**Subterranean exploration robot: product brief**

**Who needs it and why**
- Mine rescue, civil defence and research teams must survey tunnels, caves and cellars before people go in.
- They need a remotely driven ground robot with four swinging tracked arms (flippers), wheels for quick travel and a sensor mast.

**Goals**
- Carry 35 kg of customer equipment behind the mast, on four M6 screws in a 50 mm square.
- Climb 40° slopes and 450 mm steps with that load, and stay put on the slope if power fails.
- Reach 9 km/h on hard level floor.
- Swing an arm through a quarter turn in 3 s.
- Run 3 h at a mean draw of 600 W from a 26 V supply. Batteries are changed in the field without tools.

**Limits**
- Mass 80 kg ready to run, without customer equipment.
- Width 720 mm at most; length 850 mm at most with the arms folded up.
- Protection IP65: water, mud and stone dust.
- An emergency stop on the machine cuts all drives.

**Must fit**
- Lidar, 103 mm across, 0.83 kg: one 1/4-20 screw and two 4 mm pins 88.9 mm apart. Its window sits at least 550 mm above the floor when the robot is on its wheels.
- Two depth cameras, looking forward and left: two M3 screws 45 mm apart.

**Volume and making**
- 40 a year.
- We have a general machine shop with sheet metal, welding and assembly. Suppliers cover castings, forgings, extrusions, plastic and rubber moulding, printing, gears, heat treatment, coatings, circuit boards and catalogue parts.

The designer's answer:

**What the tunnel asks of each corner**

My estimate by groups is hull 12.5 kg, corner drives 27.5, flippers 22.5, wheels 9.6, batteries 13.5 and mast with payload plate 5.7: about 91 kg, above the 80 allowed. I size the drives for what the robot will weigh, 126 kg with payload.

On level ground the flippers work hardest when the robot rises from flat tracks on to its tips. The tip's lever is then 476 mm, so each arm needs 1,236 N / 4 × 0.476 m = 147 N m. The payload sits 238 mm behind the middle and 40 mm to one side, which raises the worst rear arm to about 360 N and 171 N m.

On a 40° slope the pull is 126 × 9.81 × sin 40° = 795 N. At the track cord's radius of 101 mm on the sprocket that makes 81 N m in all.

**Arm, track and wheel on one axis**

The front and rear axes stand 390 mm apart. Each corner carries the flipper, its sprocket and a 4.00-4 tyre. Sprocket and tyre turn together. Separate drives would spare the track on the road, but four more 1.8 kg gearmotors add 7 kg. With the arms more than about 13° above level the tyres carry the robot; below that the tracks do. It steers by skidding.

All motors stay in the hull. A motor in the flipper would need a cable through a joint that swings 210° in mud; here none crosses a joint.

The track's 60 mm planetary gearhead reaches into the 61 mm bore of the flipper tube. That rules out a flipper gearhead on the same axis, so it sits 74 mm to one side and drives through a gear pair.

**Lifting on the tips without breaking the gearhead**

A size 20 strain wave gearhead (160:1) may average 64 N m, less than half the need. A 22-tooth pinion and a 52-tooth gear bring it to 64 × 2.36 × 0.97 = 147 N m. I rate the drive at 145, with 200 peak. At 2,500 rpm the arm moves at just over 39°/s.

A fall on a tip would go straight into the gearhead. The gear therefore rides between two bronze cones keyed to the tube, pressed by a disc spring of 8.2 kN. At friction 0.1 they slip near 2 × 0.1 × 8,200 × 0.042 / sin 15° = 266 N m, or 113 at the pinion, below the gearhead's 120 peak; at 0.16 they would pass 180, still under its 191 for shocks. The nut is set for about 250 on the bench. A magnet ring and read head give the arm's true angle after a slip.

The tube is 42CrMo4 in two thin ball bearings 50 mm apart. A laden rear tyre puts up to 427 N on it, 192 mm from the tail bearing, so the main bearing sees 1.6 kN at rest.

**Driving the track**

A 500 W motor through 32:1 gives 24 N m rated and 50 peak. Shared by four, the slope asks 20 each; if the rear pair carries all of it, 40. The drive shaft's hexagon sits in the gearhead, and its flange is clamped between sprocket and stub axle.

Hinged links could be replaced singly, but they put 208 joints a robot into grit. I choose an endless rubber band on an aramid ply, with 52 cleats and a hardened stainless cross pin in each. The pins may see 600 MPa under a road wheel, an estimate still to be tested.

**A track that gives when struck**

A fixed tensioner would pass every stone's blow into the arm. Here the frame with both idlers slides on PTFE-lined strips in the arm, and a die spring compressed by 4 mm pushes it out: 4 × 168 = 670 N. A blow drives it back 5 mm to a shoulder. Half a turn of a cam lets the tension screw back 6 mm. The slack is too small to lift the track's guide horns over an idler, so the track goes on sideways with the outer discs off.

**A hull that 40 a year can pay for in tools**

A cast tub needs a large pattern, and a welded one pulls the corner bores out of line. I use two routed 12 mm side plates, pocketed to a 3 mm skin, joined by two folded 3 mm shells. Seams are bedded in sealant, and the deck squeezes a foam gasket.

Most pieces are milled, turned or laser-cut, with plain outlines and few set-ups. In each corner housing the seats of main bearing and pinion bush are cut in one clamping. Castings go to three hollow shapes: mast seat, battery cases and rim halves, all in A356. The rubber pieces need moulds, and the 8,320 cross pins a year are cold headed.

**Batteries that slide, not bolt**

One large pack would be a 13.5 kg lift, so there are two 26 V, 40 Ah packs, one on the other. Each drops over four mushroom studs and slides 14 mm forward into its sockets, where a sprung keeper catches it. The payload plate rides on the upper pack's studs in the same way, held by a plunger.

**Mast and wiring**

A turned pedestal carries a cage of plates on tie rods, with the lidar on top and the cameras below it. The lidar's window starts 475 mm above the axles.

Battery current runs through bus bars to a fuse block and a 300 A contactor; the drives' peaks add up to 260 A. Two stop buttons, on mast and tail, lie in series with the contactor's coil. Motors, gearheads, servo drives, bearings, seals, tyres, cells and sensors are bought.

**Building and servicing**

Each corner drive is a bench-built module, pushed through its side plate from within: the tube's 95 mm flange passes the 96 mm bore. Two modules go on each side plate, then shells, tray and wiring, deck, mast, flippers, tracks and wheels. Batteries and payload plate come last. To change a module its side plate comes off, which is a workshop job.

**Check against the brief**

- Payload 35 kg: to be tested. Its plate has the four M6 holes in a 50 mm square. The worst rear arm needs 171 N m, above its 145 rating and below the 200 peak, so rising on the tips must be brief.
- Slope 40°: to be tested. The 20 to 40 N m a drive stay below the 50 peak, but leave out track friction, which must be measured. A long climb may run the rear drives above their rating, so their heating must be worked out, and grip of 0.84 is needed.
- Holding without power: met by calculation on the tracks, given the same grip. Each brake holds 1.5 × 32 = 48 N m, so the rear pair alone exceeds 81. On the tyres a laden robot facing uphill would tip back: its weight lies 66 mm behind the middle and some 250 mm up if the payload's centre lies at its plate, or 286 with the arms upright, as their 22.5 kg of the 126 then rise by about 200 mm. That gives 286 × tan 40° + 66 = 306 mm, beyond the rear axle's 195. Facing downhill, 195 + 66 − 240 = 21 mm is left, which braking can use up. The limit on tyres is (195 − 66) / 286 = tan 24°. Each 100 mm of payload centre above the plate adds 28 mm and takes off about 2°. So at 15°, where 129 − 286 × tan 15° = 52 mm is left, the controller, warned by the mast's inertial unit, stops the robot and lets it go on only with all four arms down on their tracks. For a step the operator releases this hold on the uphill pair alone; the downhill pair may swing lower but not up, as the robot could then tip over it. The switching angle, and the speed at which a ramp may be met, are to be tested.
- Step 450 mm: to be tested. With the arms straight down the belly stands about 490 mm up.
- Speed 9 km/h: not shown. 1,075°/s gives 10 km/h at the tyre's 149 mm, but only 9.1 at an assumed rolling radius of 135. Radius and speed must be measured on low batteries; a shortfall needs a lower gear ratio.
- Quarter turn in 3 s: met, 2.3 s.
- Running time 3 h: met by calculation with new packs, 2,080 Wh / 600 W = 3.5 h. As 3 h takes 87% of that, cold and aged packs are to be tested.
- Battery change without tools: missed as drawn. The payload must come off first, but screws clamp its plate's supply lead, and only the lidar's lead has length to spare. Every lead that reaches the plate from hull or mast needs a sealed plug that parts by hand. As 35 kg is a lift for two, the plate has a handle on each side, on ears that end 15 mm short of the arms' swing. Only 20 mm lies between a handle's bar and an upright rear arm, which could crush a hand: all arms are first laid down and a stop button is pressed.
- Mass 80 kg: missed, about 91. Would the buyer accept that, or pay for lighter corner drives and flippers, which must lose 11 of their 50 kg?
- Width 720 mm: met, 642. Folded length 850 mm: met, 763.
- IP65: missed as a whole. The hull is sealed for it and is to be tested; the network cards on the payload plate are open. They and the fused terminal block must go into a sealed box with sockets for the sealed plugs, its cooling to be tested, and the other units on plate and mast, and the battery plugs and sockets, must be bought to IP65.
- Emergency stop: met. Either button drops the drives and closes the brakes.
- Lidar and camera mounts: met, with a 1/4-20 screw and two 4 mm pins 88.9 mm apart, and two M3 screws 45 mm apart for each camera, one facing forward and one left. Lidar height 550 mm: met, 624 on the tyres.

Three more weak spots remain. In a spot turn at full grip with payload, the 3 mm covers over the frames' slides may bend; their stress must be worked out, then tested. Upright flippers reach 587 mm above the axles and stand in the lidar's view; the buyer must say if mapping with lowered arms will do. No track lies under the belly between the front and rear road wheels, so a sharp crest can ground it; whether lowered arms lift it clear is to be tested.

The model below still lacks the plugs that part by hand and the sealed units. Both hold up its release, as does the controller's hold on the arms, which isn't in the model yet and is to be tested; the mass waits for the buyer's answer.

design.py (build123d, millimetres) builds the pieces and their assembly, and ends with product, the parts list, where each made piece names the folder of its shop programs. Part 1 of 4:

FILE: design.py
"""Subterranean exploration robot: four tracked flippers with wheels, two batteries and a sensor mast."""

import math
from collections import defaultdict, namedtuple
from contextlib import contextmanager

from build123d import *


# ---------------------------------------------------------------- sizes
# Hull: x to the tail, heights from the axle line.
AXLE_X, HULL_HALF, SIDE_T, SIDE_SKIN = 195, 125, 12, 3
SIDE_POCKETS = [[(-126, 43), (-126, 24), (86, 24), (86, -62), (132, -72), (132, 43)], [(-290, 10), (-290, -30), (-256, -66), (-256, 32)]]
SIDE_IN = HULL_HALF - SIDE_T
HULL_LINE = [(0, -69), (55, -69), (130, -88), (255, -88), (305, -36), (305, 20), (245, 55), (220, 55)]  # inside of a shell
BELLY, NOSE_X, LIP_X = HULL_LINE[0][1], HULL_LINE[4][0], HULL_LINE[-1][0]
SHELL_T, SHELL_BEND, SHELL_GAP, SHELL_CLEAR = 3, 4, 0.2, 4.8  # holes for M4 to ISO 273 coarse, which take up the scatter of the folds
SHELL_SCREWS = [(0, 28), (2, 22), (2, 100), (3, 36)]  # stretch of the hull line, way along it
HULL_TOP, EDGE_Y = HULL_LINE[-1][1] + SHELL_T, HULL_HALF - SIDE_T / 2
DECK_T, DECK_FRONT, DECK_REAR = 4, -244, 290
GASKET_T, GASKET_FREE, LIMITER_D = 2, 3, 6
TAIL_LIMITER_X = 240  # beside the shell's fold, where the load of the rear battery studs would crush the gasket
DECK_TOP = HULL_TOP + GASKET_T + DECK_T
DECK_SCREW_X = range(-210, 211, 84)
PANEL_T, PANEL_H, PANEL_Z, PANEL_SCREW_Z = 4, 50, -8, (-22, 6)
LAMP_Y, SOCKET_Y, FITTING_Z, LAMP_THREAD, SOCKET_THREAD = 76, 22, 0, 12, 16
VENT_AT = (56, -58)
TRAY, TRAY_STRAP, TRAY_SCREWS = (176, 130, 5), (60, 2 * SIDE_IN - 0.6), (40, 160)
SERVO, SERVO_X, SERVO_Y, SERVO_SCREW_PITCH = (76, 52, 24), 43, -15, 68
BOARD, BOARD_SCREWS, BOARD_X, BOARD_LIFT = (80, 100, 1.6), (70, 90), -47, 8
TRAY_UNITS = {"Fuse block": ((69, 0), (36, 130, 26)), "Contactor": ((22, 0), (54, 86, 66))}  # place, size
HATCH, HATCH_X, HATCH_LAND, HATCH_T = (124, 110), 38, 12, 2  # over the fuses and main terminals, under the batteries
MAST_X, SEAT_R, SEAT_TOP, SEAT_ROOF, SEAT_BORE, SEAT_RECESS = -207, 94, 112, 7, 168, 3
SEAT_ROOMS = [[(-235, 80), (-205, 85), (-150, 107), (-114, 98), (-114, 84), (-103, 80)], [(-242, 78), (-267, 61), (-284, 38), (-292, 16)]]
SEAT_CORNERS = [(-150, 114), (-97, 100)]
SEAT_SCREWS = [(x, s * y) for x, y in ((-208, 90), (-107, 92)) for s in (-1, 1)]
MAST_WAY, LEAD_PAIR, THIRD_LEAD, EYE_LEAD_Z = (-140, 0), (-3.5, 3.5), 5, 68  # cable ways through the deck and behind the camera, where rain also drains
EYE_X, EYE_Z, EYE, EYE_LAMP_Y, EYE_LAMP, EYE_SCREWS = -310, 68, (68, 38), 22, (15, 28), (16, 28)
TOWER_X, TOWER_DEPTH, TOWER_H, TOWER_CORNER, TOWER_WALL = -96.5, 28, 130, 14, 7
TOWER_FEET_Y, TOWER_WAY_Y, TOWER_LID, SIDE_THREADS, FRONT_THREADS = 80, 34, 3, (40, 60, 80, 100), (62, 108)
KEY_SWITCH_AT, BUS_BAR, SOCKET_STEM, LUG_PALM = (56, 88), (20, 4), 5, 3.5
KEEPER_T, KEEPER_LIFT, KEEPER_POSTS, KEEPER_PUSH, KEEPER_SPRING = 4, 9, (46, 93), 3.3, 14
KEEPER_ARM, KEEPER_TAB = (121.5, 128), (127, 135)  # undersides and tops

# Corner drive: stations along the axle, from the hull's middle plane
PLATE_Z, HOUSING_Z, FLOOR_Z, SPIGOT_END = 64, 77, 109, 136
BARREL_R, GEAR_ROOM_R, EAR_R, PINION_ROOM_R, SPIGOT_D, BOSS_D = 58, 55, 36, 27, 96, 26
LUG_R, LUG_D, LUG_ANGLES, DOWEL_ANGLES = 62, 14, (22, 135, 215, 298), (48, 242)
MODULE, GEAR_TEETH, PINION_TEETH, BACKLASH, PINION_ANGLE = 2, 52, 22, 0.12, -18
GEAR_Z, GEAR_W, CLUTCH_T, CLUTCH_D, MAGNET_D = 92, 16, 4, 94, 99
CONE_R, CONE_ANGLE, CONE_IN, CONE_OUT = 43, 15, 7.3, 2.2  # radius at the gear's face; how far a cone reaches into the gear, and stands out
CLUTCH_KEY, CLUTCH_KEY_Z, KEYSEAT = (22, 8, 5), 98.5, 2.6  # DIN 6885-3, low form
NUT_Z, NUT_W, NUT_D, PINION_Z = 78, 5, 85, 78
TUBE_D, TUBE_TAIL_D, TUBE_BORE, TUBE_SEAL_D, TUBE_NOSE_D, HUB_SEAL_D, SPINDLE_D, TUBE_END = 70, 65, 61, 75, 46, 45, 40, 191
TUBE_FLANGE_D = SPIGOT_D - 1  # passes the side plate's bore and its O-ring
MAIN_BEARING_Z, TAIL_BEARING_Z, SEAL_Z, FLANGE_Z, ARM_Z = 117, 67, 129, 137, 145
NEEDLE_Z, NEEDLE_W, HUB_BEARING_Z, CIRCLIP = 137.5, 12, (175, 187), (37.5, 1.75)  # DIN 471 for a 40 shaft: groove, thickness
SHAFT_D, SHAFT_HEX, SHAFT_START, SHAFT_FLANGE = 25, 17, 112, 4
ARM_PCD, GEARHEAD_PCD, DRIVE_SCREWS, READ_HEAD_Y = 84, 56, (54, 82), 50
O_RING, O_RING_SEAT = (95, 2), (98.8, 2.8)  # squeezed by 28 % on the spigot
MAIN_SEAT, TAIL_BORE, HUB_SEAT, NEEDLE_SEAT, IDLER_SEAT = 89.97, 84.97, 61.97, 31.98, 31.98  # N7 for 61814, 61813, 61908, HK 2512 and 6201
RING_PLAY, DOWEL_TIGHT, DOWEL_PLAY = 0.02, 0.02, 0.03  # play of the inner rings that slide on (g6); dowels: interference in one piece, play in the other
DOWEL_POSITION = 0.02  # zone of the dowel holes, which are reamed in one set-up with their bore
BUSH_BORE, BUSH_SEAT, BUSH_FLANGE = 18, 20, 26  # ISO 3547; the flange keeps the pinion on its shaft
FLIPPER_RATIO, DRIVE_RATIO = 160, 32

# Flipper: x from the pivot along the arm, y up.
TRACK_Y, TRACK_W, DROOP = 170, 57, 10
CLEATS, BAND_T, CLEAT_H, CLEAT_FOOT, CLEAT_TOP = 52, 6, 20.5, (21, 55), (10, 44)  # heights from the track's running face
CORD_Y, CORD, FLEX_GROOVE, BAND_PLAY = 4.4, (51, 1), (3, 1.2), 0.03  # CORD: wide, thick; FLEX_GROOVE: wide at its mouth and at the cord
PIN_D, PIN_Y = 3, 8
TOOTH_H, HORN_H = 4.5, 9.5  # above the running face
SPROCKET_R, RING_R, IDLER_R = 97, 81, 68
TIP, ROAD = (498, SPROCKET_R - IDLER_R), (161, -98)
SPROCKET_TEETH, SPOKES, TEETH_W, GROOVE_W, HUB_R, HUB_Z, HUB_FACE, HUB_PCD = 42, 12, 17, 7, 42, 168, 194, 74
ARM_R, ARM_T, ARM_W, ARM_END, TONGUE_X, TONGUE_W = 50, 11, 48, 216, 176, 28
SPRING_SEAT, SPRING_D, SPRING_L, SPRING_WINDOW, TENSION_NUT, RECOIL = 137, 20, 28, (148, 164), (19.6, 5), 5
FRAME_T, POST_T, RECESS, BEAM_TOP, BEAM_BOTTOM, BOSS_R = 20, 12, 5.5, -15, -47, 23
SLIDE_PLAY, LINER_T, COVER_X, COVER_SCREW_PITCH = 0.15, 1, 191, 19
LOCK_X, LOCK_D, CAM_FLATS, KNOB_TOP = 255, 12, (5, -1), 20  # CAM_FLATS: the screw's head from the pin's axis, taut and slack
CAM_HOLE = 6  # lets a 5 key through the cam to the tension screw
POST_X, POST_TOP, HORN_X, RAIL_Y, SADDLE_T, SADDLE_PITCH, RAIL_BOSS_X = 240, 64, 452, 75, 3, 32, 140
RAIL_W, RAIL_GAP, UPPER_RAIL, LOWER_RAIL, LOWER_RAIL_SCREWS = 32, 0.3, (88, 470), (24, 338), (60, 180, 300)
DISC_R, DISC_IN, DISC_OUT, DISC_SEAT, DISC_HOLE_D, DISC_PCD = 65, 20, 28, 21, 34, 84
IDLER_HUB_D, IDLER_BEARING_Z = 38, (5, 15)

# Wheel: 4.00-4 tyre on a split 4 inch rim.
WHEEL_Y, RIM_SEAT_R, RIM_FLANGE_R, RIM_HALF, RIM_WEB, RIM_PCD = 264, 51, 59, 44, 6, 76
STUB_D, DRIVE_PIN_PCD, CAP_TOP, VALVE_Z, VALVE_R, TYRE_LUGS = 22, 34, 302, 16, 37, 11
TAPE_W, TAPE_T, VALVE_D = 48, 1.5, 8
TYRE_WALL = [(RIM_FLANGE_R, 40), (74, 51), (96, 56), (118, 49), (130, 32), (136, 0)]  # radius, across
TYRE_RIBS = [(66, 45.8), (96, 55.5)]
TREAD_CROWN, TREAD_SHOULDER, TREAD_RUN_OUT = 149, [(141, 41), (137, 47), (130, 50)], (110, 52)  # the lugs' tops: radius, across
TYRE_LUG = [(-12, 0, 19, 9), (10, -8, 21, 10), (32, -14.5, 22, 10), (56, -18, 22, 10)]  # across, angle, width at the run-out's radius and at the crown's
TREAD_TURN = {"front": 92, "rear": 102}  # where the first lug begins

# Batteries
BATTERY_X, CASE, CASE_WALL, CASE_FLANGE, BASE_T = 129, (322, 216, 74), 2.5, (6, 5), 3
STUDS = [(x, s * 88) for x in (-2, 141) for s in (-1, 1)]
STUD_COLLAR, STUD_H, BATTERY_SLIDE = 4.5, 10, 14
BATTERY_PITCH = STUD_COLLAR + BASE_T + CASE[2]
PLUG_Z, PLUG_Y, PILOT_Y, GUARD_AT, GUARD_SCREWS, STRAP_LUG_X = 20, 86, 56, (-82, 22), (38, 12), 32
CASE_BAND, CASE_REBATE, CATCH_X, CATCH = (80, 0.8), (10, 7), 60, (28, 18, 3)
GUARD, PLUG_STEM, RELIEF_Z = (84, 40, 24), 12, 40
CELLS, CELLS_X = (272, 140, 66), 14

# Mast: heights from the axle line.
PEDESTAL_D, PEDESTAL_TOP, PEDESTAL_FLANGE, PEDESTAL_PCD = 170, DECK_TOP + 2 * BATTERY_PITCH + STUD_H + 0.5, 8, 179
CAGE_D, CAGE_BORE, CAGE_T, POST_PCD, SPACER = 178, 148, 4, 162, (7, 1.2)
CAGE_LEVELS = (PEDESTAL_TOP, 265, 308, 366, 406)  # undersides
CAGE_TOP = CAGE_LEVELS[-1] + CAGE_T
PAYLOAD_START, PAYLOAD_END, PAYLOAD_W, PAYLOAD_NECK = -116, 284, 206, 110
PAYLOAD_AT, PAYLOAD_SCREWS, SHOE_SCREW_Y, STOP_AT, STOP_LEAD_Z = (238, 40), (50, 50), 12, (126, 57), 205  # STOP_AT: radius and angle about the mast
LIDAR_D, LIDAR_H, LIDAR_BAND, LIDAR_POSTS, LIDAR_LIFT = 103, 72, (21, 58), (32, 114), 40
CAMERA, CAMERA_R, CAMERA_Z, CAMERA_ANGLES, CAMERA_SCREWS, BRACKET_SCREWS, CAMERA_PLUG = (25, 90, 25), 86, 20, (180, 270), 45, (73, 24), 24
COMPUTER, INERTIAL, UNIT_SCREWS, ANTENNA_AT = (102, 102, 76), (78, 78, 46), (60, 60), (68, 6)

# Payload electronics: places on the plate, heights from its top.
PAYLOAD_TOP, PAYLOAD_KG = PEDESTAL_TOP + CAGE_T, 35
STACK_AT, CARD, CARD_POSTS, CARD_HOLE, STACK_HEADER = (-37, 12), (86, 56, 1.6), (78, 48), 3.2, (0, 23, 52, 5)
CARD_LEVELS = {"Network switch": 11, "Hub card": 31, "Router card": 50}
CARD_CHIPS = {"Network switch": [(-4, 6, 14, 14, 2), (-12, -18, 12, 8, 6), (4, -18, 12, 8, 6), (28, 8, 10, 10, 5)],
              "Hub card": [(-27, -18, 8, 8, 5), (-34, 6, 10, 16, 9), (-6, 4, 12, 12, 2), (26, 6, 8, 8, 4)],
              "Router card": [(-33, 2, 9, 16, 4), (-8, 5, 14, 14, 2), (26, -16, 9, 9, 3), (37, 6, 8, 12, 7)]}  # x, y, length, width, height
CARD_CAPACITORS = {"Hub card": [(-37, -12), (-16, -22), (-7, -22)], "Router card": [(-29, -20), (-37, -13)]}
PORTS, PORT_DEPTH = {"Network port": (21, 16, 13.5), "USB port": (17, 14.5, 8)}, 8  # deep, wide, high
CARD_PORTS = {"operator": ("Network switch", "Network port", 180, 10), "drive camera": ("Network switch", "Network port", 180, -9),
              "lidar": ("Network switch", "Network port", 270, 26), "left camera": ("Hub card", "USB port", 270, 8), "front camera": ("Hub card", "USB port", 270, 26),
              "computer": ("Router card", "Network port", 270, -10), "service": ("Router card", "Network port", 270, 10)}  # card, kind, the way it faces, place along that edge
RADIO_CARD, RADIO_AT = (15, 1.6, 26), (-3, 20)
TERMINAL_AT, TERMINAL_WAYS, TERMINAL_PITCH, TERMINAL_PLUG = (68, 28), 5, 5.2, (9, 7)
TERMINAL_STEPS = [(28, 17), (19, 27), (10, 37)]  # half width, height
TERMINAL_FOOT, TERMINAL_SCREW_PITCH = (48, 30, 3.5), 37
PAYLOAD_UNITS = {"Payload converter": ((149, 47), (66, 54, 31)), "Lidar interface": ((141, -36), (58, 46, 22))}  # place, size
CONVERTER_STRIP, INTERFACE_GLAND, PATCH_PLUG = (-14, 30, 8, 12), 6, (26, 14, 12)  # CONVERTER_STRIP: place along the case, length, depth, height
HANK_AT, HANK_R = (218, -56), 37  # the lidar's spare lead
HANDLE_AT, HANDLE, HANDLE_EAR = (218, 115), (112, 50, 12), (134, 126)  # HANDLE: between centres, high, bar; HANDLE_EAR: start and edge, inside the arms' swing

# Threads (ISO 261 coarse) and their clearance holes (ISO 273 medium).
PITCH = {3: 0.5, 4: 0.7, 5: 0.8, 6: 1, 8: 1.25, 12: 1.75}
CLEAR = {3: 3.4, 4: 4.5, 5: 5.5, 6: 6.6, 8: 9}
SINK, DRILL_POINT = 2.24, 118  # ISO 10642 head over thread size
CAST_FILLET, CAST_PLAY = 1.5, 1  # inside corners of castings; play of a spigot in a cast recess

# ---------------------------------------------------------------- patterns and features
UP, DOWN = (Align.CENTER, Align.CENTER, Align.MIN), (Align.CENTER, Align.CENTER, Align.MAX)
X, Y, Z = Vector(1, 0, 0), Vector(0, 1, 0), Vector(0, 0, 1)
OVER = Rot(180, 0, 0)
Bore = namedtuple("Bore", "place d depth blind pitch sink ream flat", defaults=(False, 0, 0, False, False))


def polar(r, angle, about=(0, 0)):
    return about[0] + r * math.cos(math.radians(angle)), about[1] + r * math.sin(math.radians(angle))


def circle_of(d, count, start=0, about=(0, 0)):
    return [polar(d / 2, start + 360 * k / count, about) for k in range(count)]


def corners_of(size, about=(0, 0)):
    return [(about[0] + a * size[0] / 2, about[1] + b * size[1] / 2) for a in (-1, 1) for b in (-1, 1)]


def facing(point, normal):
    return Plane(origin=point, z_dir=normal).location


def on(z, points, normal=Z):
    return [facing((x, y, z), normal) for x, y in points]


def tapped(d, depth, places, blind=True, pitch=None):
    return [Bore(p, d, depth, blind, pitch or PITCH[d]) for p in places]


def drilled(d, depth, places, **kind):
    return [Bore(p, d, depth, **kind) for p in places]


def sunk(size, depth, places):
    return drilled(CLEAR[size], depth, places, sink=round(SINK * size + 0.05, 1))


def core_of(hole):
    """Diameter and depth of the drill that starts a hole."""
    if not hole.pitch:
        return hole.d, hole.depth
    return round(hole.d - hole.pitch + 0.01, 1), hole.depth + 2.5 * hole.pitch * hole.blind


def drill(holes):
    """Cuts a hole table into the part that is being built."""
    kinds = defaultdict(list)
    for hole in holes:
        kinds[hole._replace(place=None)].append(hole.place)
    for hole, places in kinds.items():
        (core, depth), r = core_of(hole), hole.d / 2
        mouth = [(hole.sink / 2, 0), (r, r - hole.sink / 2)] if hole.sink else [(r, 0)]
        run_out = [(core / 2, -hole.depth), (core / 2, -depth)] if depth > hole.depth else []
        point = core / 2 / math.tan(math.radians(DRILL_POINT / 2)) * (hole.blind and not hole.flat)
        with BuildPart(mode=Mode.PRIVATE) as tool:
            turned([(0, 0), *mouth, (r, -hole.depth), *run_out, (0, -depth - point)])
        with Locations(*places):
            add(tool.part, mode=Mode.SUBTRACT)


def broken(profile):
    """A profile's points; a third number is the chamfer at that corner."""
    points = []
    for k, (r, z, *size) in enumerate(profile):
        if not size:
            points.append((r, z))
            continue
        for other in (profile[k - 1], profile[(k + 1) % len(profile)]):
            share = size[0] / math.dist((r, z), other[:2])
            points.append((r + (other[0] - r) * share, z + (other[1] - z) * share))
    return points


def turned(profile, mode=Mode.ADD, at=(0, 0)):
    """Revolves a profile of (radius, z) about an upright axis."""
    with BuildSketch(Plane(origin=(*at, 0), x_dir=X, z_dir=-Y), mode=Mode.PRIVATE) as section:
        Polygon(*broken(profile), align=None)
    revolve(section.sketch, Axis((*at, 0), Z), mode=mode)


def sleeve(bore, outside, z0, z1, edge=0):
    return [(d / 2, z, edge)[:3 if edge and d else 2] for d, z in ((bore, z0), (outside, z0), (outside, z1), (bore, z1))]


def seat(d, mouth, floor, at=(0, 0), lead=0.5):
    """A bore with a lead-in chamfer at its mouth."""
    inward = math.copysign(lead, floor - mouth)
    turned([(0, mouth), (d / 2 + lead, mouth), (d / 2, mouth + inward), (d / 2, floor), (0, floor)], Mode.SUBTRACT, at)


def cored(plan, floor, ceiling):
    """A cast room under a ceiling, with rounded corners."""
    with BuildPart(mode=Mode.PRIVATE) as room:
        with BuildSketch(Plane.XY.offset(floor)):
            outline(plan)
        extrude(amount=ceiling - floor)
        fillet(room.edges().group_by(Axis.Z)[-1], CAST_FILLET)
    add(room.part, mode=Mode.SUBTRACT)


def outline(points, mode=Mode.ADD):
    """A polygon in the sketch that is being drawn; a third number is the radius at that corner."""
    with BuildSketch(mode=Mode.PRIVATE) as shape:
        Polygon(*[p[:2] for p in points], align=None)
        for x, y, *radius in points:
            if radius:
                fillet(shape.vertices().sort_by_distance((x, y, 0))[0], radius[0])
    add(shape.sketch, mode=mode)


def gear_outline(teeth):
    """Involute teeth of 20 degrees, the first on +x."""
    pitch_r, pressure = MODULE * teeth / 2, math.radians(20)
    base, root, tip = pitch_r * math.cos(pressure), pitch_r - 1.25 * MODULE, pitch_r + MODULE
    start = max(base, root)

    def half(r):
        roll = math.acos(min(base / r, 1))
        return math.degrees((math.pi * MODULE / 2 - BACKLASH) / (2 * pitch_r) + math.tan(pressure) - pressure - math.tan(roll) + roll)

    radii = (start, (start + tip) / 2, tip)
    with BuildLine(mode=Mode.PRIVATE) as rim:
        for k in range(teeth):
            middle, step = 360 * k / teeth, 360 / teeth
            for side in (-1, 1):
                ThreePointArc(*[polar(r, middle + side * half(r)) for r in radii])
                if root < base:
                    Line(polar(root, middle + side * half(base)), polar(base, middle + side * half(base)))
            ThreePointArc(*[polar(tip, middle + side * half(tip)) for side in (-1, 0, 1)])
            ThreePointArc(polar(root, middle + half(start)), polar(root, middle + step / 2), polar(root, middle + step - half(start)))
    make_face(rim.edges())


# ---------------------------------------------------------------- hull
def stretch(k):
    """Start, direction and outward normal of one stretch of the hull line."""
    a, b = Vector(HULL_LINE[k]), Vector(HULL_LINE[k + 1])
    along = (b - a).normalized()
    return a, along, Vector(along.Y, -along.X)


def hull_line(out, start=0):
    """The hull line moved outward, with the radius of each bend."""
    points = [(start, BELLY - out)]
    for k in range(1, len(HULL_LINE) - 1):
        (_, before, n0), (corner, after, n1) = stretch(k - 1), stretch(k)
        p = corner + (n0 + n1) * (out / (1 + n0.dot(n1)))
        points.append((p.X, p.Y, SHELL_BEND + (out if before.cross(after).Z > 0 else SHELL_T - out)))
    return points + [(LIP_X + start, HULL_LINE[-1][1] + out)]


def on_shell(spots, out, stations, end=1):
    places = []
    for k, way in spots:
        start, along, normal = stretch(k)
        p = start + along * way + normal * out
        places += [facing((end * p.X, p.Y, z), (end * normal.X, normal.Y, 0)) for z in stations]
    return places


PINION_AT = polar(MODULE * (GEAR_TEETH + PINION_TEETH) / 2, PINION_ANGLE)
LUGS, DOWELS = [polar(LUG_R, a) for a in LUG_ANGLES], [polar(LUG_R, a) for a in DOWEL_ANGLES]
PANEL_SPOTS = [(4, z - HULL_LINE[4][1]) for z in PANEL_SCREW_Z]
FITTING_SPOT = [(4, FITTING_Z - HULL_LINE[4][1])]
FITTINGS = [(s * y, d) for y, d in ((LAMP_Y, LAMP_THREAD), (SOCKET_Y, SOCKET_THREAD)) for s in (-1, 1)]
SERVO_SCREWS = [(0, s * SERVO_SCREW_PITCH / 2) for s in (-1, 1)]
SIDE_PLATE_HOLES = [
    *tapped(4, 10, [p for e in (-1, 1) for p in on_shell(SHELL_SCREWS + PANEL_SPOTS, 0, [EDGE_Y], e)]),
    *tapped(4, 8.5, [facing((x, HULL_TOP, EDGE_Y), Y) for x in DECK_SCREW_X]),
    *tapped(3, 7, on(SIDE_IN, [(e * SERVO_X, SERVO_Y + y) for e in (-1, 1) for _, y in SERVO_SCREWS], -Z)),
    *drilled(CLEAR[5], SIDE_T, on(HULL_HALF, [(e * AXLE_X + x, y) for e in (-1, 1) for x, y in LUGS])),
    *tapped(8, SIDE_T, on(HULL_HALF, [VENT_AT]), blind=False)]


def make_side_plate(holes=SIDE_PLATE_HOLES):
    half = hull_line(0)[1:] + [(LIP_X - 2 * SHELL_T, HULL_TOP)]
    half[-2] = (LIP_X - 1, HULL_LINE[-1][1], 4.5)
    with BuildPart() as plate:
        with BuildSketch(Plane.XY.offset(SIDE_IN)):
            outline(half + [(-x, *rest) for x, *rest in reversed(half)])
        extrude(amount=SIDE_T)
        with BuildSketch(Plane.XY.offset(SIDE_IN)):
            for pocket in SIDE_POCKETS:
                outline([(x, y, 8.5) for x, y in pocket])
        extrude(amount=SIDE_T - SIDE_SKIN, mode=Mode.SUBTRACT)
        for x in (-AXLE_X, AXLE_X):
            seat(SPIGOT_D, SIDE_IN, HULL_HALF, (x, 0))
            seat(O_RING_SEAT[0], SIDE_IN, SIDE_IN + O_RING_SEAT[1], (x, 0))
            seat(BOSS_D + 0.2, SIDE_IN, HULL_HALF - SIDE_SKIN, (x + PINION_AT[0], PINION_AT[1]))
        drill(holes)
    return plate.part


HULL_SHELL_HOLES = [
    *drilled(SHELL_CLEAR, SHELL_T, on_shell(SHELL_SCREWS + PANEL_SPOTS, SHELL_T, (-EDGE_Y, EDGE_Y))),
    *drilled(SHELL_CLEAR, SHELL_T, on_shell([(0, TRAY_SCREWS[0] / 2)], SHELL_T, (-TRAY_SCREWS[1] / 2, TRAY_SCREWS[1] / 2))),
    *[hole for y, d in FITTINGS for hole in drilled(d + 2, SHELL_T, on_shell(FITTING_SPOT, SHELL_T, [y]))]]


def make_hull_shell(holes=HULL_SHELL_HOLES):
    """Half of the belly with one sloping end; its seams are laid in sealant."""
    with BuildPart() as shell:
        with BuildSketch():
            outline(hull_line(SHELL_T, SHELL_GAP) + hull_line(0, SHELL_GAP)[::-1])
        extrude(amount=HULL_HALF, both=True)
        drill(holes)
    return shell.part


PANEL_SCREWS = [(s * EDGE_Y, z) for s in (-1, 1) for z in PANEL_SCREW_Z]
END_PANEL_HOLES = [*drilled(CLEAR[4], PANEL_T, on(PANEL_T, PANEL_SCREWS)),
                   *[hole for y, d in FITTINGS for hole in tapped(d, PANEL_T, on(PANEL_T, [(y, FITTING_Z)]), False, 1)]]


def make_end_panel(holes=END_PANEL_HOLES):
    with BuildPart() as panel:
        with BuildSketch(), Locations((0, PANEL_Z)):
            RectangleRounded(2 * HULL_HALF, PANEL_H, 5)
        extrude(amount=PANEL_T)
        drill(holes)
    return panel.part


def feet_of(*units):
    """The two screws of each electrical unit."""
    return [(x, y + s * (size[1] / 2 - 10)) for (x, y), size in units for s in (-1, 1)]


TRAY_HOLES = [*tapped(4, TRAY[2], on(TRAY[2], corners_of(TRAY_SCREWS) + feet_of(*TRAY_UNITS.values())), False),
              *tapped(3, TRAY[2], on(TRAY[2], corners_of(BOARD_SCREWS, (BOARD_X, 0))), False)]


def make_tray(holes=TRAY_HOLES):
    with BuildPart() as tray:  # bedded in sealant over the whole seam of the two shells; carries the electrics
        with BuildSketch():
            RectangleRounded(*TRAY[:2], 12)
            RectangleRounded(*TRAY_STRAP, 1)
            with Locations((BOARD_X - 6, 0)):
                RectangleRounded(46, 106, 8, mode=Mode.SUBTRACT)
        extrude(amount=TRAY[2])
        drill(holes)
    return tray.part


def make_controller_board():
    with BuildPart() as board:
        with BuildSketch():
            Rectangle(*BOARD[:2])
            with Locations(*corners_of(BOARD_SCREWS)):
                Circle(1.6, mode=Mode.SUBTRACT)
        extrude(amount=BOARD[2])
    return board.part


DECK_SCREWS = [(x, s * EDGE_Y) for x in DECK_SCREW_X for s in (-1, 1)]
TAIL_LIMITERS = [(TAIL_LIMITER_X, y) for _, y in STUDS[2:]]
TOWER_MID = TOWER_X + TOWER_DEPTH / 2
TOWER_FEET, TOWER_WAYS = ([(TOWER_MID, s * y) for s in (-1, 1)] for y in (TOWER_FEET_Y, TOWER_WAY_Y))
HATCH_SCREWS = [(HATCH_X + a * (HATCH[0] + HATCH_LAND) / 2, b * (HATCH[1] + HATCH_LAND) / 2) for a in (-1, 0, 1) for b in (-1, 0, 1) if a or b]
DECK_HOLES = [*sunk(4, DECK_T, on(DECK_T, DECK_SCREWS)), *tapped(3, DECK_T, on(DECK_T, HATCH_SCREWS), False),
              *sunk(5, DECK_T, on(0, SEAT_SCREWS + TOWER_FEET, -Z)),
              *tapped(4, DECK_T, on(DECK_T, [(BATTERY_X + x, y) for x, y in STUDS]), False),
              *drilled(18, DECK_T, on(DECK_T, [MAST_WAY, *TOWER_WAYS]))]


def make_deck(holes=DECK_HOLES):
    with BuildPart() as deck:
        with BuildSketch():
            with Locations(((DECK_FRONT + DECK_REAR) / 2, 0)):
                RectangleRounded(DECK_REAR - DECK_FRONT, 2 * HULL_HALF, 4)
            with Locations((HATCH_X, 0)):
                RectangleRounded(*HATCH, 6, mode=Mode.SUBTRACT)
        extrude(amount=DECK_T)
        drill(holes)
    return deck.part


def make_deck_gasket():
    with BuildPart() as gasket:  # closed-cell EPDM, squeezed by a third when the deck meets its limiters
        with BuildSketch():
            RectangleRounded(2 * (LIP_X + SIDE_T), 2 * HULL_HALF, 4)
            with Locations(*TAIL_LIMITERS), Locations((LIMITER_D, 0)):  # ears that hold the tail's limiters
                RectangleRounded(TAIL_LIMITER_X - LIP_X, 2 * LIMITER_D, 4, align=(Align.MAX, Align.CENTER))
            RectangleRounded(2 * LIP_X, 2 * SIDE_IN, 4, mode=Mode.SUBTRACT)
            with Locations(*DECK_SCREWS, *TAIL_LIMITERS):
                Circle(LIMITER_D / 2, mode=Mode.SUBTRACT)
        extrude(amount=GASKET_FREE)
    return gasket.part


HATCH_HOLES = sunk(3, HATCH_T, on(HATCH_T, HATCH_SCREWS))


def make_hatch(holes=HATCH_HOLES):
    with BuildPart() as hatch:
        with BuildSketch(), Locations((HATCH_X, 0)):
            RectangleRounded(*(size + 2 * HATCH_LAND for size in HATCH), 6)
        extrude(amount=HATCH_T)
        drill(holes)
    return hatch.part


def make_hatch_gasket():
    with BuildPart() as gasket:
        with BuildSketch():
            with Locations((HATCH_X, 0)):
                RectangleRounded(*(size + 2 * HATCH_LAND for size in HATCH), 6)
                RectangleRounded(*HATCH, 6, mode=Mode.SUBTRACT)
            with Locations(*HATCH_SCREWS):
                Circle(LIMITER_D / 2, mode=Mode.SUBTRACT)
        extrude(amount=GASKET_FREE)
    return gasket.part


SKIRT_X, SEAT_FRONT = DECK_FRONT - 2, MAST_X - SEAT_R
SKIRT = [(SKIRT_X, HULL_TOP + 0.5), (SEAT_FRONT, HULL_TOP + 0.5 + (SKIRT_X - SEAT_FRONT) * stretch(5)[1].Y / stretch(5)[1].X)]
PEDESTAL_SCREWS = circle_of(PEDESTAL_PCD, 6, 30)
ARM_SEAT_HOLES = [*tapped(5, 14, on(DECK_TOP, SEAT_SCREWS, -Z)),
                  *tapped(4, 10, on(SEAT_TOP, [(MAST_X + x, y) for x, y in PEDESTAL_SCREWS])),
                  *tapped(3, 11, [facing((SEAT_FRONT, y, z), -X) for y, z in corners_of(EYE_SCREWS, (0, EYE_Z))], False),
                  *drilled(9, SEAT_ROOMS[0][0][0] - SEAT_FRONT, [facing((SEAT_FRONT, 0, EYE_LEAD_Z), -X)]), *drilled(4, 18, [facing((SEAT_FRONT, s * EYE_LAMP_Y, EYE_LEAD_Z), -X) for s in (-1, 1)])]


def make_arm_seat(holes=ARM_SEAT_HOLES):
    """The raised round seat on the foredeck; its skirt follows the nose's slope."""
    (x0, y0), (x1, y1) = SEAT_CORNERS
    touch = polar(SEAT_R, math.degrees(math.atan2(y0, x0 - MAST_X) + math.acos(SEAT_R / math.hypot(x0 - MAST_X, y0))), (MAST_X, 0))
    with BuildPart() as housing:
        with BuildSketch(Plane.XY.offset(SEAT_TOP)):
            with BuildLine():
                Polyline(touch, (x0, y0), (x1, y1), (x1, -y1), (x0, -y0), (touch[0], -touch[1]))
                ThreePointArc(touch, (SEAT_FRONT, 0), (touch[0], -touch[1]))
            make_face()
        extrude(amount=SKIRT[1][1] - SEAT_TOP - 1)
        chamfer(housing.edges().group_by(Axis.Z)[-1], 1)
        with BuildSketch(Plane.XZ):
            beyond = tuple(2 * b - a for a, b in zip(*SKIRT))
            outline([(0, DECK_TOP), (SKIRT_X, DECK_TOP), SKIRT[0], beyond, (0, beyond[1])])
        extrude(amount=HULL_HALF, both=True, mode=Mode.SUBTRACT)
        for room in SEAT_ROOMS:
            cored([(x, y, 5) for x, y in room] + [(x, -y, 5) for x, y in reversed(room)], 0, SEAT_TOP - SEAT_ROOF)
        seat(SEAT_BORE + CAST_PLAY, SEAT_TOP, SEAT_TOP - SEAT_RECESS, (MAST_X, 0))
        seat(50, SEAT_TOP - SEAT_RECESS, SEAT_TOP - SEAT_ROOF, (MAST_X + 20, 0))
        drill(holes)
    return housing.part


EYE_DEPTH = SEAT_FRONT - EYE_X
CAMERA_HOUSING_HOLES = [*tapped(12, EYE_DEPTH + 1, on(0, [(0, 0)]), False, 1), *drilled(CLEAR[3], EYE_DEPTH + 1, on(0, corners_of(EYE_SCREWS))),
                        *drilled(4, EYE_DEPTH, on(-4, [(s * EYE_LAMP_Y, EYE_LEAD_Z - EYE_Z) for s in (-1, 1)]))]


def make_camera_housing(holes=CAMERA_HOUSING_HOLES):
    with BuildPart() as housing:
        Box(*EYE, 20, align=DOWN)
        with Locations((0, 0, -EYE_DEPTH - SEAT_R)):
            Cylinder(SEAT_R, EYE[1], rotation=(90, 0, 0), mode=Mode.SUBTRACT)
        with BuildSketch(), Locations((-EYE_LAMP_Y, 0), (EYE_LAMP_Y, 0)):
            RectangleRounded(EYE_LAMP[0] + 0.4, EYE_LAMP[1] + 0.4, 5.2)
        extrude(amount=-4, mode=Mode.SUBTRACT)
        drill(holes)
    return housing.part


def tower_outline(inset=0, radius=2, floor=0):
    w, h, c = CASE[1] / 2 - inset, TOWER_H - inset, TOWER_CORNER - inset / 2
    outline([(x, y, radius) for x, y in ((-w, floor), (w, floor), (w, h - c), (w - c, h), (c - w, h), (-w, h - c))])


TOWER_SCREWS = [(x, y) for x in (-66, -22, 22, 66) for y in (6, TOWER_H - 4)]
SOCKET_Z = [STUD_COLLAR + BASE_T + PLUG_Z + k * BATTERY_PITCH for k in (0, 1)]
TOWER_FACE = TOWER_DEPTH + TOWER_LID
SIDE_BLANKS = [facing((s * CASE[1] / 2, z, TOWER_DEPTH - 8), X * s) for s in (-1, 1) for z in SIDE_THREADS]  # threads for accessories, shut by screws
FRONT_BLANKS = on(0, [(s * (CASE[1] / 2 - 4.5), z) for s in (-1, 1) for z in FRONT_THREADS], -Z)
CONNECTOR_HOUSING_HOLES = [
    *tapped(3, 8, on(TOWER_DEPTH, TOWER_SCREWS) + FRONT_BLANKS),
    *tapped(5, 12, [facing((s * TOWER_FEET_Y, 0, TOWER_DEPTH / 2), -Y) for s in (-1, 1)], False),
    *drilled(18, 12, [facing((s * TOWER_WAY_Y, 0, TOWER_DEPTH / 2), -Y) for s in (-1, 1)]),
    *tapped(4, TOWER_WALL + 1, SIDE_BLANKS, False), *tapped(SOCKET_THREAD, 2.5, on(0, [KEY_SWITCH_AT], -Z), False, 1)]


def make_connector_housing(holes=CONNECTOR_HOUSING_HOLES):
    with BuildPart() as housing:
        with BuildSketch():
            tower_outline()
        extrude(amount=TOWER_DEPTH)
        chamfer(housing.edges().group_by(Axis.Z)[0], 1.5)
        with BuildSketch(Plane.XY.offset(2.5)):
            tower_outline(TOWER_WALL + 1, 8.5, 12)
        extrude(amount=TOWER_DEPTH, mode=Mode.SUBTRACT)
        drill(holes)
    return housing.part


POWER_SOCKETS, PILOT_SOCKETS = [(s * PLUG_Y, z) for s in (-1, 1) for z in SOCKET_Z], [(PILOT_Y, z) for z in SOCKET_Z]
CONNECTOR_PLATE_HOLES = [*drilled(CLEAR[3], TOWER_LID, on(TOWER_LID, TOWER_SCREWS)), *tapped(5, TOWER_LID, on(TOWER_LID, [(0, z) for z in KEEPER_POSTS]), False),
                         *tapped(20, TOWER_LID, on(TOWER_LID, POWER_SOCKETS), False, 1), *tapped(12, TOWER_LID, on(TOWER_LID, PILOT_SOCKETS), False, 1)]


def make_connector_plate(holes=CONNECTOR_PLATE_HOLES):
    with BuildPart() as plate:
        with BuildSketch():
            tower_outline()
        extrude(amount=TOWER_LID)
        drill(holes)
    return plate.part


BUS_BAR_HOLES = [*drilled(CLEAR[6], BUS_BAR[1], on(BUS_BAR[1], [(PLUG_Y, s * BATTERY_PITCH / 2) for s in (-1, 1)])), *sunk(6, BUS_BAR[1], on(BUS_BAR[1], [(TOWER_WAY_Y, 0)]))]


def make_bus_bar(holes=BUS_BAR_HOLES):
    with BuildPart() as bar:  # joins one pole of both batteries to the lug of its main lead
        with BuildSketch():
            with Locations((PLUG_Y, 0)):
                SlotCenterToCenter(BATTERY_PITCH, BUS_BAR[0], rotation=90)
            with Locations(((PLUG_Y + TOWER_WAY_Y - BUS_BAR[0] / 2) / 2, 0)):
                RectangleRounded(PLUG_Y - TOWER_WAY_Y + BUS_BAR[0] / 2, BUS_BAR[0], 4)
        extrude(amount=BUS_BAR[1])
        drill(holes)
    return bar.part


def make_battery_keeper():
    """A sprung slide that snaps behind the latch pins of both batteries; two thumbs press its tabs down to free them."""
    with BuildPart() as keeper:
        with BuildSketch():
            (under, over), (low, high), end = KEEPER_ARM, KEEPER_TAB, CASE[1] / 2
            edge = [(2, KEEPER_PUSH + 1, 1), (2, KEEPER_SPRING), (18, KEEPER_SPRING, 3), (18, under, 12), (70, under, 5), (78, low, 5), (end, low, 2), (end, high, 2), (80, high, 5), (66, over, 5)]
            outline(edge + [(-x, *rest) for x, *rest in reversed(edge)])
            with Locations(*[(0, z + KEEPER_PUSH) for z in SOCKET_Z]):
                Circle(7, mode=Mode.SUBTRACT)
            with Locations(*[(0, z + KEEPER_PUSH / 2) for z in KEEPER_POSTS]):
                SlotOverall(8 + KEEPER_PUSH, 8.4, rotation=90, mode=Mode.SUBTRACT)
        extrude(amount=KEEPER_T)
    return keeper.part


KEEPER_POST_H = KEEPER_LIFT + KEEPER_T + 0.4
KEEPER_POST_PROFILE = [(0, 0), (7, 0, 0.3), (7, KEEPER_LIFT, 0.3), (4, KEEPER_LIFT), (4, KEEPER_POST_H, 0.3), (0, KEEPER_POST_H)]
KEEPER_POST_HOLES = drilled(CLEAR[5], KEEPER_POST_H, on(KEEPER_POST_H, [(0, 0)]))


def make_keeper_post():
    return revolved(KEEPER_POST_PROFILE, KEEPER_POST_HOLES)


# ---------------------------------------------------------------- corner drive
def corner_outline():
    with BuildSketch(mode=Mode.PRIVATE) as shape:
        Circle(BARREL_R)
        with Locations(PINION_AT):
            Circle(EAR_R)
        with Locations(*LUGS, *DOWELS):
            Circle(LUG_D / 2)
        offset(amount=6.5)
        offset(amount=-6.5)
    add(shape.sketch)


CORNER_HOUSING_HOLES = [*tapped(5, 12, on(HOUSING_Z, LUGS, -Z) + on(SIDE_IN, LUGS)), *drilled(4 - DOWEL_TIGHT, 8, on(HOUSING_Z, DOWELS, -Z), blind=True, ream=True)]


def make_corner_housing(holes=CORNER_HOUSING_HOLES):
    with BuildPart() as housing:
        with BuildSketch(Plane.XY.offset(HOUSING_Z)):
            corner_outline()
        extrude(amount=SIDE_IN - HOUSING_Z)
        for d, end, at in ((SPIGOT_D - 0.08, SPIGOT_END, (0, 0)), (BOSS_D, SIDE_IN + 8.5, PINION_AT)):
            turned([(0, SIDE_IN), (d / 2, SIDE_IN), (d / 2, end, 1), (0, end)], at=at)
        with BuildSketch(Plane.XY.offset(HOUSING_Z)):
            Circle(GEAR_ROOM_R)
            with Locations(PINION_AT):
                Circle(PINION_ROOM_R)
        extrude(amount=FLOOR_Z - HOUSING_Z, mode=Mode.SUBTRACT)
        seat(MAIN_SEAT, FLOOR_Z, MAIN_BEARING_Z + 10)
        turned(sleeve(0, 84, FLOOR_Z, SPIGOT_END), Mode.SUBTRACT)
        seat(90, SPIGOT_END, SEAL_Z)  # H8 for a 75 x 90 shaft seal
        seat(BUSH_SEAT, FLOOR_Z, FLOOR_Z + 11.2, PINION_AT)  # H7 for the pinion's bush
        drill(holes)
    return housing.part


GEARHEAD_PIN_ANGLE = PINION_ANGLE + 60  # the flipper gearhead is centred by its pilot and keyed by a diamond pin
GEARHEAD_SCREWS, GEARHEAD_PIN = circle_of(GEARHEAD_PCD, 6, PINION_ANGLE + 30), polar(GEARHEAD_PCD / 2, GEARHEAD_PIN_ANGLE)
READ_HEAD_SCREWS = [(s * 9, READ_HEAD_Y - 1.5) for s in (-1, 1)]
PLATE_T = HOUSING_Z - PLATE_Z
MOTOR_PLATE_HOLES = [*drilled(CLEAR[5], PLATE_T, on(HOUSING_Z, LUGS)), *drilled(4 + DOWEL_PLAY, PLATE_T, on(HOUSING_Z, DOWELS), ream=True),
                     *sunk(5, PLATE_T, [Pos(*PINION_AT) * p for p in on(HOUSING_Z, GEARHEAD_SCREWS)]),
                     *drilled(6 - DOWEL_TIGHT, PLATE_T, [Pos(*PINION_AT) * p for p in on(HOUSING_Z, [GEARHEAD_PIN])], ream=True),
                     *tapped(5, PLATE_T, on(HOUSING_Z, corners_of(DRIVE_SCREWS)), False),
                     *tapped(3, 7, on(HOUSING_Z, READ_HEAD_SCREWS)), *drilled(5, PLATE_T, on(HOUSING_Z, [(0, READ_HEAD_Y)]))]


def make_motor_plate(holes=MOTOR_PLATE_HOLES):
    with BuildPart() as plate:
        with BuildSketch(Plane.XY.offset(PLATE_Z)):
            corner_outline()
        extrude(amount=PLATE_T)
        seat(TAIL_BORE, HOUSING_Z, TAIL_BEARING_Z)
        seat(75, PLATE_Z, TAIL_BEARING_Z)  # pilot of the drive gearhead
        seat(40, PLATE_Z, HOUSING_Z, PINION_AT)  # pilot of the flipper gearhead
        drill(holes)
    return plate.part


ARM_SCREWS, ARM_DOWELS, HUB_SCREWS = circle_of(ARM_PCD, 8, 22.5), circle_of(ARM_PCD, 2, 90), circle_of(HUB_PCD, 6, 30)
TAIL_SEAT, TUBE_SEAT, SPINDLE_SEAT = (d - RING_PLAY for d in (TUBE_TAIL_D, TUBE_D, SPINDLE_D))
TAIL_SHOULDER, NEEDLE_END, HUB_SEAL_Z = HOUSING_Z + 0.3, NEEDLE_Z + NEEDLE_W, ARM_Z + ARM_T + 1.5  # the tail bearing floats; the main bearing locates the tube
FLIPPER_TUBE_PROFILE = [
    (TUBE_BORE / 2, TAIL_BEARING_Z + 0.5, 0.5), (TAIL_SEAT / 2, TAIL_BEARING_Z + 0.5, 0.5), (TAIL_SEAT / 2, TAIL_SHOULDER), (TUBE_SEAT / 2, TAIL_SHOULDER, 1),
    (TUBE_SEAT / 2, MAIN_BEARING_Z + 10), (TUBE_SEAL_D / 2, MAIN_BEARING_Z + 10, 0.4), (TUBE_SEAL_D / 2, FLANGE_Z), (TUBE_FLANGE_D / 2, FLANGE_Z, 0.5), (TUBE_FLANGE_D / 2, ARM_Z, 0.5),
    (TUBE_NOSE_D / 2 - 0.03, ARM_Z), (TUBE_NOSE_D / 2 - 0.03, ARM_Z + ARM_T), (HUB_SEAL_D / 2, HUB_SEAL_Z), (HUB_SEAL_D / 2, HUB_BEARING_Z[0], 0.5),
    (SPINDLE_SEAT / 2, HUB_BEARING_Z[0]), (SPINDLE_SEAT / 2, TUBE_END, 0.5), (17, TUBE_END, 0.5), (17, NEEDLE_END + 2), (15, NEEDLE_END + 2), (15, NEEDLE_END),
    (NEEDLE_SEAT / 2, NEEDLE_END), (NEEDLE_SEAT / 2, FLANGE_Z, 0.5), (TUBE_BORE / 2, FLANGE_Z)]
FLIPPER_TUBE_HOLES = [*tapped(6, ARM_Z - FLANGE_Z, on(ARM_Z, ARM_SCREWS), False), *drilled(6 - DOWEL_TIGHT, ARM_Z - FLANGE_Z, on(ARM_Z, ARM_DOWELS), ream=True)]
TUBE_THREAD = (TUBE_D, 1.5, TAIL_SHOULDER, NUT_Z + 8)  # size, pitch, from, to
CIRCLIP_GROOVE = (CIRCLIP[0] / 2, HUB_BEARING_Z[1], HUB_BEARING_Z[1] + CIRCLIP[1] + 0.15)  # radius, from, to
KEY_FLOOR = TUBE_D / 2 - KEYSEAT
CLUTCH_KEYWAYS = (2 * (KEY_FLOOR + CLUTCH_KEY[2] + 0.2), CLUTCH_KEY[1] + 0.1)  # over both, wide


def make_flipper_tube(holes=FLIPPER_TUBE_HOLES):
    """Swings the flipper; its nose is the spindle on which the sprocket and the wheel run."""
    length, width, height = CLUTCH_KEY
    with BuildPart() as tube:
        turned(FLIPPER_TUBE_PROFILE)
        turned(sleeve(CIRCLIP[0], HUB_SEAL_D, *CIRCLIP_GROOVE[1:]), Mode.SUBTRACT)
        for side in (-1, 1):
            with BuildSketch(Plane.YZ.offset(side * KEY_FLOOR)), Locations((0, CLUTCH_KEY_Z)):
                SlotCenterToCenter(length, width, rotation=90)
            extrude(amount=side * height, mode=Mode.SUBTRACT)
        drill(holes)
    return tube.part


def cone_r(depth):
    return CONE_R - depth * math.tan(math.radians(CONE_ANGLE))


GEAR_TIP_R = MODULE * (GEAR_TEETH + 2) / 2
GEAR_CONES = [(CONE_R, GEAR_Z + GEAR_W), (cone_r(GEAR_W / 2), GEAR_Z + GEAR_W / 2), (CONE_R, GEAR_Z)]

def make_flipper_gear():
    with BuildPart() as gear:
        with BuildSketch(Plane.XY.offset(GEAR_Z)):
            gear_outline(GEAR_TEETH)
        extrude(amount=GEAR_W)
        turned([*GEAR_CONES, (0, GEAR_Z), (0, GEAR_Z + GEAR_W)], Mode.SUBTRACT)
    return gear.part


PINION_FACE, PINION_KEYWAYS = (GEAR_Z - 1, GEAR_Z + GEAR_W - 0.3), (27.6, 6)  # two DIN 6885 keyways for a 22 shaft: 87 MPa when the clutch slips
PINION_BORE, PINION_HUB, PINION_TIP_R = 22, 36, MODULE * (PINION_TEETH + 2) / 2
PINION_PROFILE = [(PINION_BORE / 2, PINION_Z, 0.5), (PINION_HUB / 2, PINION_Z), (PINION_HUB / 2, PINION_FACE[0]), (PINION_TIP_R, PINION_FACE[0]),
                  (PINION_TIP_R, PINION_FACE[1]), (PINION_BORE / 2, PINION_FACE[1])]


def make_pinion():
    with BuildPart() as pinion:
        with BuildSketch(Plane.XY.offset(PINION_FACE[0])):
            gear_outline(PINION_TEETH)
        extrude(amount=PINION_FACE[1] - PINION_FACE[0])
        turned(sleeve(0, PINION_HUB, PINION_Z, PINION_FACE[0]))
        seat(PINION_BORE, PINION_Z, PINION_FACE[1])
        with Locations((0, 0, PINION_Z)):
            Box(*PINION_KEYWAYS, FLOOR_Z - PINION_Z, align=UP, mode=Mode.SUBTRACT)
    return pinion.part


def revolved(profile, holes=()):
    """A piece that is one turned profile and its holes."""
    with BuildPart() as piece:
        turned(profile)
        drill(holes)
    return piece.part


# Gears and clutch run in the same grease. The disc spring presses two bronze cones into the gear with 8.2 kN, so that it slips
# at 250 N m (friction 0.1). The spring works on the flat of its curve: 0.8 mm of wear costs 8 %, and the nut is set once
CLUTCH_Z = GEAR_Z - CONE_OUT - CLUTCH_T
CLUTCH_CONE_PROFILE = [(TUBE_D / 2 + 0.05, -CONE_OUT, 0.3), (cone_r(-0.5), -CONE_OUT), (cone_r(-0.5), -0.5), (cone_r(CONE_IN), CONE_IN), (TUBE_D / 2 + 0.05, CONE_IN, 0.3)]
CLUTCH_SPACER_PROFILE = sleeve(TUBE_D + 0.2, 76, GEAR_Z + GEAR_W + CONE_OUT, MAIN_BEARING_Z, 0.3)
CLUTCH_NUT_PROFILE = [(TUBE_D / 2, NUT_Z), (NUT_D / 2, NUT_Z, 0.3), (NUT_D / 2, NUT_Z + NUT_W, 0.3), (TUBE_D / 2, NUT_Z + NUT_W)]
CLUTCH_NUT_HOLES = drilled(3.5, NUT_W, on(NUT_Z, circle_of(78, 4), -Z))  # for a face pin spanner


def make_clutch_cone():
    with BuildPart() as cone:
        turned(CLUTCH_CONE_PROFILE)
        Box(*CLUTCH_KEYWAYS, GEAR_W, mode=Mode.SUBTRACT)
    return cone.part


def make_clutch_plate():
    with BuildPart() as plate:
        with BuildSketch():
            Circle(CLUTCH_D / 2)
            Circle(TUBE_D / 2 + 0.2, mode=Mode.SUBTRACT)
            Rectangle(*(size + 0.4 for size in CLUTCH_KEYWAYS), mode=Mode.SUBTRACT)
        extrude(amount=CLUTCH_T)
    return plate.part


def make_clutch_spacer():
    return revolved(CLUTCH_SPACER_PROFILE)


def make_clutch_nut():
    return revolved(CLUTCH_NUT_PROFILE, CLUTCH_NUT_HOLES)


STUB_Z, HUB_PILOT, RACE_Z = HUB_FACE + SHAFT_FLANGE, HUB_FACE - 2, (FLANGE_Z - 2, NEEDLE_END + 4)
DRIVE_SHAFT_PROFILE = [(0, SHAFT_START), (9.7, SHAFT_START, 1), (9.7, RACE_Z[0]), (SHAFT_D / 2, RACE_Z[0], 1), (SHAFT_D / 2, RACE_Z[1]), (14, RACE_Z[1] + 6),
                       (14, HUB_PILOT, 1.5), (HUB_SEAT / 2 - 0.03, HUB_PILOT, 0.5), (HUB_SEAT / 2 - 0.03, HUB_FACE), (HUB_R, HUB_FACE, 0.3), (HUB_R, STUB_Z, 0.3),
                       (19.97, STUB_Z), (19.97, STUB_Z + 2, 0.5), (10, STUB_Z + 2, 0.5), (10, RACE_Z[1] + 4), (0, RACE_Z[1] + 4)]
DRIVE_SHAFT_HOLES = drilled(CLEAR[5], SHAFT_FLANGE, on(STUB_Z, HUB_SCREWS))


def make_drive_shaft(holes=DRIVE_SHAFT_HOLES):
    """Its hexagon sits in the gearhead, its flange is screwed to the sprocket, and a needle bearing on its race takes the wheel's tilt."""
    with BuildPart() as shaft:
        turned(DRIVE_SHAFT_PROFILE)
        with BuildSketch(Plane.XY.offset(SHAFT_START)):
            Circle(SHAFT_D / 2)
            RegularPolygon(SHAFT_HEX / 2, 6, major_radius=False, mode=Mode.SUBTRACT)
        extrude(amount=RACE_Z[0] - 0.5 - SHAFT_START, mode=Mode.SUBTRACT)
        drill(holes)
    return shaft.part


HUB_SPACER_PROFILE = sleeve(56, HUB_SEAT - 0.17, HUB_BEARING_Z[1], HUB_PILOT - 0.1, 0.3)


def make_hub_spacer():
    return revolved(HUB_SPACER_PROFILE)


# ---------------------------------------------------------------- flipper
BEAM_ANGLE, BEAM_LENGTH = math.degrees(math.atan2(TIP[1] - ROAD[1], TIP[0] - ROAD[0])), math.dist(TIP, ROAD)
BEAM = Pos(*ROAD) * Rot(0, 0, BEAM_ANGLE)
SLIDE_W, SLIDE_T = (size + 2 * (SLIDE_PLAY + LINER_T) for size in (TONGUE_W, FRAME_T))
ARM_TOP, SLIDE_FLOOR, LINER_L = TRACK_Y + SLIDE_T / 2, TRACK_Y - SLIDE_T / 2, ARM_END - TONGUE_X + 1
ARM_OUTER_RAMP, ARM_INNER_RAMP = [(102, ARM_Z + ARM_T), (136, ARM_TOP)], [(116, ARM_Z), (146, ARM_Z + 9)]
COVER_SCREWS = [(COVER_X + k * COVER_SCREW_PITCH, s * COVER_SCREW_PITCH) for k in (-1, 0, 1) for s in (-1, 1)]
FLIPPER_ARM_HOLES = [*drilled(CLEAR[6], ARM_T, on(ARM_Z + ARM_T, ARM_SCREWS)), *drilled(6 + DOWEL_PLAY, ARM_T, on(ARM_Z + ARM_T, ARM_DOWELS), ream=True),
                     *tapped(4, 9, on(ARM_TOP, COVER_SCREWS)), *drilled(SPRING_D, SPRING_WINDOW[0] - SPRING_SEAT, [facing((SPRING_WINDOW[0], 0, TRACK_Y), X)], blind=True, flat=True)]


def beam(along, across, *radius):
    """A point given from the road wheel's axle, along and across the lower run."""
    return (*polar(across, BEAM_ANGLE + 90, polar(along, BEAM_ANGLE, ROAD)), *radius)


def make_flipper_arm(holes=FLIPPER_ARM_HOLES):
    """Passes inboard of the sprocket and cranks out into the plane of the track."""
    with BuildPart() as arm:
        with BuildSketch(Plane.XY.offset(ARM_Z)):
            with BuildLine():
                a, b, w = polar(ARM_R, 80), polar(ARM_R, -80), ARM_W / 2
                Polyline(a, (ARM_OUTER_RAMP[1][0], w), (ARM_END, w), (ARM_END, -w), (ARM_OUTER_RAMP[1][0], -w), b)
                ThreePointArc(a, (-ARM_R, 0), b)
            make_face()
        extrude(amount=ARM_TOP - ARM_Z)
        with BuildSketch(Plane.XZ):
            outline([(-2 * ARM_R, ARM_Z + ARM_T), *ARM_OUTER_RAMP, (-2 * ARM_R, ARM_TOP)])
            outline([*ARM_INNER_RAMP, (ARM_END, ARM_INNER_RAMP[1][1]), (ARM_END, ARM_Z)])
        extrude(amount=2 * ARM_R, both=True, mode=Mode.SUBTRACT)
        with BuildSketch(Plane.XY.offset(SLIDE_FLOOR)), Locations((ARM_END, 0)):
            RectangleRounded(2 * (ARM_END - TONGUE_X + RECOIL), SLIDE_W, 3.2)  # its shoulders stop the tongue
            Rectangle(2 * (ARM_END - SPRING_WINDOW[0]), SPRING_D + 0.5)
        extrude(amount=2 * FRAME_T, mode=Mode.SUBTRACT)
        with BuildSketch(Plane.XY.offset(ARM_Z)), Locations((sum(SPRING_WINDOW) / 2, 0)):
            RectangleRounded(SPRING_WINDOW[1] - SPRING_WINDOW[0], SLIDE_W, 4.5)
        extrude(amount=2 * FRAME_T, mode=Mode.SUBTRACT)
        seat(TUBE_NOSE_D, ARM_Z, ARM_Z + ARM_T, lead=0.8)
        drill(holes)
    return arm.part


SLIDE_COVER_HOLES = drilled(CLEAR[4], 3, on(3, COVER_SCREWS))


def make_slide_cover(holes=SLIDE_COVER_HOLES):
    with BuildPart() as cover:
        with BuildSketch(), Locations((COVER_X, 0)):
            RectangleRounded(2 * (ARM_END - COVER_X), ARM_W, 3)
        extrude(amount=3)
        drill(holes)
    return cover.part


TENSION_SEAT, KEY_BORE = LOCK_X - CAM_FLATS[0] - 6, (LOCK_X - 15, LOCK_X + 39)  # under the tension screw's head; the bore by which a key reaches it
FLIPPER_FRAME_HOLES = [
    *drilled(LOCK_D, FRAME_T, on(FRAME_T / 2, [(LOCK_X, 0)])), *drilled(8, FRAME_T, on(FRAME_T / 2, [(LOCK_X + 7, 18)])),
    *tapped(4, 12, [facing((POST_X, POST_TOP, 0), Y), facing((HORN_X, RAIL_Y, 0), Y)] + [BEAM * facing((s, BEAM_BOTTOM, 0), -Y) for s in LOWER_RAIL_SCREWS]),
    *drilled(11, KEY_BORE[1] - KEY_BORE[0], [facing((KEY_BORE[1], 0, 0), X)], blind=True),
    *drilled(CLEAR[6], KEY_BORE[0] - TONGUE_X, [facing((TONGUE_X, 0, 0), -X)])]
